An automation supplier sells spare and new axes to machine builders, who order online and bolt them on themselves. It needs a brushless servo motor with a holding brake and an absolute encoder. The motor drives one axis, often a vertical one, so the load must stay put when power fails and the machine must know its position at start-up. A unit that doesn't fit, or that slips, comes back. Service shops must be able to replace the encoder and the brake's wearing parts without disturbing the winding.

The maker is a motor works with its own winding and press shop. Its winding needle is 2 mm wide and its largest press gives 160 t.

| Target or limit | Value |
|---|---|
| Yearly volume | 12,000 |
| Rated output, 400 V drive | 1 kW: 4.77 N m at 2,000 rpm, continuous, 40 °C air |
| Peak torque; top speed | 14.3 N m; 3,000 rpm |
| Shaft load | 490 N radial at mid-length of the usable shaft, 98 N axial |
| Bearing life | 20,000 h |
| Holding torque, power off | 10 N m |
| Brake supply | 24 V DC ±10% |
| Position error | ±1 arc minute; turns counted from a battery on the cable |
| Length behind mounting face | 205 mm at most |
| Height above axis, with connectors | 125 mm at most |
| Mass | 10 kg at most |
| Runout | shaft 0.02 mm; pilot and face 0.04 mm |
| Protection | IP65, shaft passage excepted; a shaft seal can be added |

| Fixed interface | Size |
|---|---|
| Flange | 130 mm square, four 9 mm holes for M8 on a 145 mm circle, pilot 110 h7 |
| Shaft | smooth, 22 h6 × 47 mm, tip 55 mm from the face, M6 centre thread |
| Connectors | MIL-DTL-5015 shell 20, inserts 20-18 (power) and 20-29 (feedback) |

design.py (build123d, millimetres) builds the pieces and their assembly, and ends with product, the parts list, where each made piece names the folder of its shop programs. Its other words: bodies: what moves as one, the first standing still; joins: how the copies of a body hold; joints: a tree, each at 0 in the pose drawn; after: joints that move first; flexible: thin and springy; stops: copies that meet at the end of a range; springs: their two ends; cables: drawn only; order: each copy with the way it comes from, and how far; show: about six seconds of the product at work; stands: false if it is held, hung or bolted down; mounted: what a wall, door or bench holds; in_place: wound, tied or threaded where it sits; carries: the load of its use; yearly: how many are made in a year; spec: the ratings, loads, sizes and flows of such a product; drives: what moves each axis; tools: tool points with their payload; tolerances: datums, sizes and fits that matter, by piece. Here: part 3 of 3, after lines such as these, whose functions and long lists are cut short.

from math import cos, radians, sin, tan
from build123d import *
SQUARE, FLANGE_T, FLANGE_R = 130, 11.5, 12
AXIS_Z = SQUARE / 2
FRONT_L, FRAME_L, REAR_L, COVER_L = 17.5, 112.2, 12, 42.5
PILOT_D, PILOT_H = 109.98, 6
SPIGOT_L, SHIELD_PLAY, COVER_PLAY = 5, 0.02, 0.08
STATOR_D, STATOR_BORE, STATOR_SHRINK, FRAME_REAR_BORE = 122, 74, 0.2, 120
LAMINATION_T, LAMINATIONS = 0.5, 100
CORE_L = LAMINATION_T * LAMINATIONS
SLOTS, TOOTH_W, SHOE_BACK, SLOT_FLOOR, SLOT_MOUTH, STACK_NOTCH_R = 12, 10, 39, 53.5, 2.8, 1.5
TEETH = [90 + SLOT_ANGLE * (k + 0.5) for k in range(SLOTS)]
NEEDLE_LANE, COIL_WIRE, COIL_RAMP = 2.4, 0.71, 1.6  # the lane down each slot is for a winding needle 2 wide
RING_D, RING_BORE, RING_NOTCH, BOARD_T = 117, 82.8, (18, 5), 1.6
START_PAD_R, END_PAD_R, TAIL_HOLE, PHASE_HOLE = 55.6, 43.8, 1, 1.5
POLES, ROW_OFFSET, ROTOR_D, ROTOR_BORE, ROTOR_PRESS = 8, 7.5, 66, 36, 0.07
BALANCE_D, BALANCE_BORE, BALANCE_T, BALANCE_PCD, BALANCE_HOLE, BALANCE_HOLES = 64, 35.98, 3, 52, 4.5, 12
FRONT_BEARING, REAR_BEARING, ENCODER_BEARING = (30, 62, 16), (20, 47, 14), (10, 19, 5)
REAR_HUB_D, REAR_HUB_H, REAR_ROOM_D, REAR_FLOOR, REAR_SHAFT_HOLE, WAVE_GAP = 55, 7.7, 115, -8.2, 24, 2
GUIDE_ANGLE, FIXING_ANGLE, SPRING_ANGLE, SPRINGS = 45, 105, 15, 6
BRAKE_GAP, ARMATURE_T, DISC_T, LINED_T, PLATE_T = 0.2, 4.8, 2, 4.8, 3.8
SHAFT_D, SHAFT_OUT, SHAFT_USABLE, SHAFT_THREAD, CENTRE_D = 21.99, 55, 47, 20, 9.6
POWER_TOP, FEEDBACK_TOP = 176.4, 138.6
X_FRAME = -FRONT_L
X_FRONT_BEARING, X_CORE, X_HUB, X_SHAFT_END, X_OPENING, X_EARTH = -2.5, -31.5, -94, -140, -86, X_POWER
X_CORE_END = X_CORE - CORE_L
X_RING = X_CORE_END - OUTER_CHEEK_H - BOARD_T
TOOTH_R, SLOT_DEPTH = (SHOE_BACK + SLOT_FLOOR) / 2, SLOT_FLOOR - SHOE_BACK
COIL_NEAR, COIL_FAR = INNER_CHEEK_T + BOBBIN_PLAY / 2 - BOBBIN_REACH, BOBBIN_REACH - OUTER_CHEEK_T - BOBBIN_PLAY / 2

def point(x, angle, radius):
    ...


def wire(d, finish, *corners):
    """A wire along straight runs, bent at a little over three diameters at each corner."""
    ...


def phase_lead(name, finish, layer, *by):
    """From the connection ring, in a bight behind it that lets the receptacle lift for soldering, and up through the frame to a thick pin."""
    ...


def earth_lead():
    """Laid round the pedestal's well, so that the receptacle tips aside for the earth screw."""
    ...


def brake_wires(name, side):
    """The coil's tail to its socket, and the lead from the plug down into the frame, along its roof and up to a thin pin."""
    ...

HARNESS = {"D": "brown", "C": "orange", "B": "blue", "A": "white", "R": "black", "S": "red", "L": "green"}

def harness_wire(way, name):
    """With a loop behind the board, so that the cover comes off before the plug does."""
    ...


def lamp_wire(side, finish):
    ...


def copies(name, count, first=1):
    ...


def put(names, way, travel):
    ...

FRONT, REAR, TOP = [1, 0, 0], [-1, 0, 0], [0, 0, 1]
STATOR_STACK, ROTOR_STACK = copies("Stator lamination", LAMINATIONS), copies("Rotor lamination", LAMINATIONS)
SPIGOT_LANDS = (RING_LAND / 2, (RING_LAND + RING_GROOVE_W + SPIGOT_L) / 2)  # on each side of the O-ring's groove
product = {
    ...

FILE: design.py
    # Rails, all from the separate drive, which also has the stop circuit (safe torque off) and the brake's output:
    #   three phases, 400 V, 3.5 A rated and 10.6 A peak: power pins F, I, B, by AWG 18 leads to the connection ring, four coils in series each, in star
    #   protective earth: power pin E, by an AWG 18 lead to the lug on the frame; on to the pedestal and to the receptacle's shell by four screws each, with toothed washers on bare metal
    #   brake, 24 V, 0.8 A: power pins G and H, by AWG 22 leads to the plug under the lead cover, which goes through the frame into the brake coil's socket
    #   encoder, 5 V, 0.1 A at most: feedback pins S and R; RS-485 data: A and B; shield: L; all by the harness to the encoder board
    #   battery, 3.6 V, 10 uA: feedback pins C and D, by the harness to the board's magnetic turn counter alone
    #   encoder lamp, 16 mA: from the encoder board by two AWG 30 wires
    "cables": [
        phase_lead("B", "black plastic", 0),
        phase_lead("I", "white plastic", 1, 119),
        phase_lead("F", "red plastic", 2, 135, 112),
        earth_lead(),
        *brake_wires("G", 1),
        *brake_wires("H", -1),
        *[harness_wire(way, name) for way, name in enumerate(HARNESS)],
        lamp_wire(1, "red plastic"),
        lamp_wire(-1, "black plastic"),
        *[wire(COIL_WIRE, "copper", point(X_CORE_END - 6, a, TOOTH_R + COIL_FAR), *[point(x, a, START_PAD_R) for x in (X_CORE_END - 6, X_RING + BOARD_T)]) for a in TEETH],
        *[wire(COIL_WIRE, "copper", point(X_CORE_END - 5.3, a, END_PAD_R), point(X_RING + BOARD_T, a, END_PAD_R)) for a in TEETH],
    ],
    "order": [
        # The shaft is the base of the work: the nest holds it, and takes the force of each press fit on it past the bearings
        {"put": ["Shaft-1"]},
        put("Balance ring-1", REAR, 120),  # at 180 C, so that it drops along the seat to the collar
        {"group": "rotor core", "steps": [{"put": ROTOR_STACK[:1]}, *[put(name, REAR, 5) for name in ROTOR_STACK[1:]]]},
        put("@rotor core", REAR, 120),  # at 180 C, from the bonding oven
        put("Balance ring-2", REAR, 70),
        *[put(name, list(point(0, 360 / POLES * (k + 0.5) + (ROW_OFFSET if k < POLES else -ROW_OFFSET) / 2, 1) - (0, 0, AXIS_Z)), 30)
          for k, name in enumerate(copies("Rotor magnet", 2 * POLES))],
        {"put": ["Magnet band-1"], "in_place": "wound"},
        {"group": "front shield", "steps": [
            {"put": ["Front shield-1"]},
            put("Front O-ring-1", REAR, 10),
            put(["Front bearing inner ring-1", "Front bearing outer ring-1"], REAR, 25),
            put("Bearing retainer-1", REAR, 10),
            put(copies("Sealing ring", 3), FRONT, 15),
            put(copies("Retainer screw", 3), FRONT, 35),
        ]},
        put("@front shield", FRONT, 85),  # pressed by a sleeve on the bearing's inner ring, with the bare rotor's rear shoulder on the anvil
        put("Bearing circlip-1", FRONT, 60),
        put("Brake key-1", TOP, 70),
        put("Brake hub-1", REAR, 50),
        put("Hub circlip-1", REAR, 30),
        {"group": "frame and stator", "steps": [
            {"put": ["Frame-1"]},
            {"group": "wound stator", "steps": [
                {"put": STATOR_STACK[:1]},
                *[put(name, FRONT, 5) for name in STATOR_STACK[1:]],
                put(copies("Slot liner", SLOTS), FRONT, 60),
                put(copies("Half bobbin", SLOTS), FRONT, 30),
                put(copies("Half bobbin", SLOTS, SLOTS + 1), REAR, 30),
                {"put": copies("Stator coil", SLOTS), "in_place": "wound"},
                put(copies("Phase separator", SLOTS), FRONT, 70),
                put("Connection ring-1", REAR, 10),
            ]},
            put("@wound stator", FRONT, 80),  # into the frame at 180 C
            put(["Opening sleeve-1", "Hole sleeve-1"], TOP, 15),  # the phase and brake leads are laid now, with both ends of the frame open
        ]},
        put("@frame and stator", REAR, 130),  # lowered over the upright rotor, on a guide that resists the magnets' pull
        put(copies("Shield screw", 4), FRONT, 90),
        {"group": "brake and rear shield", "steps": [
            {"put": ["Rear shield-1"]},
            put("Rear O-ring-1", FRONT, 10),
            put("Cover O-ring-1", REAR, 10),
            put("Wave washer-1", FRONT, 20),
            put(["Rear bearing inner ring-1", "Rear bearing outer ring-1"], FRONT, 20),
            # The brake is built on a toothed mandrel in its pilot bore, so the springs clamp the disc centred and clocked
            {"group": "brake", "steps": [
                {"put": ["Brake body-1"]},
                put("Brake coil-1", FRONT, 20),
                put("Brake socket-1", TOP, 15),
                put(copies("Brake spring", SPRINGS), FRONT, 20),
                put(copies("Brake spacer", 3), FRONT, 20),
                put("Armature-1", FRONT, 20),
                {"group": "lined disc", "steps": [{"put": ["Brake disc-1"]}, put("Brake lining-1", FRONT, 10)]},  # in the lining's mould
                put("@lined disc", FRONT, 20),
                put("Brake plate-1", FRONT, 20),
                put(copies("Brake plate screw", 3), FRONT, 30),
            ]},
            put("@brake", FRONT, 15),
            put(copies("Brake screw", 3), FRONT, 50),
        ]},

        # The shaft is turned until its hub enters the disc; a stepped ram then takes shield and inner ring home together, with the shaft's tip on the nest's anvil and the flange clear of it
        put("@brake and rear shield", REAR, 50),
        put(copies("Shield screw", 4, 5), REAR, 40),
        put("Pedestal gasket-1", TOP, 10),
        put("Pedestal-1", TOP, 10),
        put(copies("Toothed washer", 4), TOP, 40),
        put(copies("Pedestal screw", 4), TOP, 40),
        put("Receptacle gasket-1", TOP, 10),
        put("Earth lug-1", TOP, 35),
        put("Earth washer-1", TOP, 35),
        put("Earth screw-1", TOP, 40),
        put(["Power receptacle-1", *copies("Phase pin", 3), *copies("Auxiliary pin", 6)], TOP, 20),
        put(copies("Toothed washer", 4, 5), TOP, 30),
        put(copies("Receptacle screw", 4), TOP, 30),
        put("Lead cover gasket-1", TOP, 50),
        put("Brake plug-1", TOP, 50),
        put("Lead cover-1", TOP, 50),
        put(copies("Lead cover screw", 2), TOP, 60),
        {"group": "encoder", "steps": [
            {"put": ["Encoder housing-1"]},
            put("Encoder lamp-1", FRONT, 20),
            {"group": "spindle", "steps": [
                {"put": ["Encoder hub-1"]},
                put(["Encoder bearing inner ring-2", "Encoder bearing outer ring-2"], FRONT, 35),
                put(["Encoder shim-1", "Encoder wave washer-1"], FRONT, 30),
                put(["Encoder bearing inner ring-1", "Encoder bearing outer ring-1"], FRONT, 25),
                put("Code disc-1", REAR, 10),  # turned on these bearings under a camera, pushed true within 0.002 (0.5 arc minute), then cured by UV
                put("Counter magnet-1", REAR, 10),
            ]},
            put("@spindle", REAR, 40),
            {"group": "board", "steps": [
                {"put": ["Encoder board-1"]},
                put("Photo sensor-1", FRONT, 10),
                put("Encoder mask-1", FRONT, 10),
                put(["Encoder socket-1", "Encoder plug-1"], REAR, 10),  # the plug comes later, on its harness
            ]},
            put("@board", REAR, 10),
            put(copies("Board screw", 4), REAR, 15),
            put("Spring plate-1", FRONT, 20),
            put(copies("Encoder base screw", 4), FRONT, 25),
        ]},
        put("@encoder", REAR, 25),
        put("Encoder centre screw-1", REAR, 50),
        put(copies("Spring plate screw", 2), REAR, 40),
        put("Encoder cover-1", REAR, 40),
        put(copies("Cover screw", 3), REAR, 50),
        put("Receptacle gasket-2", TOP, 70),
        put(["Feedback receptacle-1", *copies("Signal pin", 17)], TOP, 80),
        put(copies("Toothed washer", 4, 9), TOP, 70),
        put(copies("Receptacle screw", 4, 5), TOP, 70),
        put("Rating label-1", [0, 1, 0], 10),
    ],
    "show": [
        {"move": {"brake release": BRAKE_GAP, "disc float": BRAKE_GAP / 2}, "seconds": 0.4},
        {"move": {"shaft": 90}, "seconds": 0.8},
        {"move": {"shaft": -90}, "seconds": 1},
        {"move": {"shaft": 1080}, "seconds": 3.4},
        {"move": {"brake release": 0, "disc float": 0}, "seconds": 0.4},
    ],
    # The bands that keep both cores and the balance rings tight when hot, and the flange and shaft to their standard sizes and runout
    "tolerances": {
        "Frame": {"features": [
            {"at": [0, 0, X_CORE - CORE_L / 2 - X_FRAME], "d": STATOR_D, "size": [-0.04, 0], "position": 0.025},  # M7; the shrunk-in core opens its mouth for the spigot
            {"at": [0, 0, SPIGOT_L - FRAME_L], "d": FRAME_REAR_BORE, "size": "H7", "position": 0.025},
        ]},
        "Stator lamination": {"features": [{"at": [0, 0, LAMINATION_T / 2], "d": STATOR_D + STATOR_SHRINK, "size": [-0.055, 0.055]}]},
        "Front shield": {"features": [
            *[{"at": [0, 0, -FRONT_L - land], "d": STATOR_D - SHIELD_PLAY, "size": "js6"} for land in SPIGOT_LANDS],
            {"at": [0, 0, X_FRONT_BEARING - FRONT_BEARING[2] / 2], "d": FRONT_BEARING[1], "size": "H7", "position": 0.025},
            {"at": [PILOT_D / 2, 0, PILOT_H / 2], "size": [-0.015, 0.02], "position": 0.025},  # 110 h7
        ]},
        "Rear shield": {"features": [
            *[{"at": [0, 0, land], "d": FRAME_REAR_BORE - SHIELD_PLAY, "size": "js6"} for land in SPIGOT_LANDS],
            {"at": [0, 0, REAR_HUB_H - REAR_BEARING[2] / 2], "d": REAR_BEARING[1], "size": "H7", "position": 0.025},
        ]},
        "Shaft": {"features": [
            {"at": [SHAFT_D / 2, 0, SHAFT_OUT - SHAFT_USABLE / 2], "size": [-0.003, 0.01], "position": 0.01},  # 22 h6
            {"at": [0, 0, X_CORE_END - BALANCE_T / 2], "d": ROTOR_BORE + ROTOR_PRESS, "size": "h7"},
        ]},
        "Rotor lamination": {"features": [{"at": [0, 0, LAMINATION_T / 2], "d": ROTOR_BORE, "size": [-0.035, 0.035]}]},
        "Balance ring": {"features": [{"at": [0, 0, BALANCE_T / 2], "d": BALANCE_BORE, "size": "JS7"}]},
    },
    "stands": False,
    "mounted": ["Front shield-1"],
    "carries": [{"on": ["Shaft-1"], "newtons": 490}],
    "spec": {
        "size": [239.2, SQUARE, POWER_TOP],
        "grams": 8400,
        "mates": [["Front shield-1", "PCD 145"], ["Shaft-1", "M6"]],
        "volts": 400,
        "watts": 1000,
        "loads": [
            {"on": "Shaft-1", "newtons": 490, "way": [0, 0, -1], "at": [SHAFT_OUT - SHAFT_USABLE / 2, 0, AXIS_Z]},
            {"on": "Shaft-1", "newtons": 98, "way": REAR, "at": [SHAFT_OUT, 0, AXIS_Z]},
            {"joint": "shaft", "newton_metres": 14.3},
        ],
    },
}
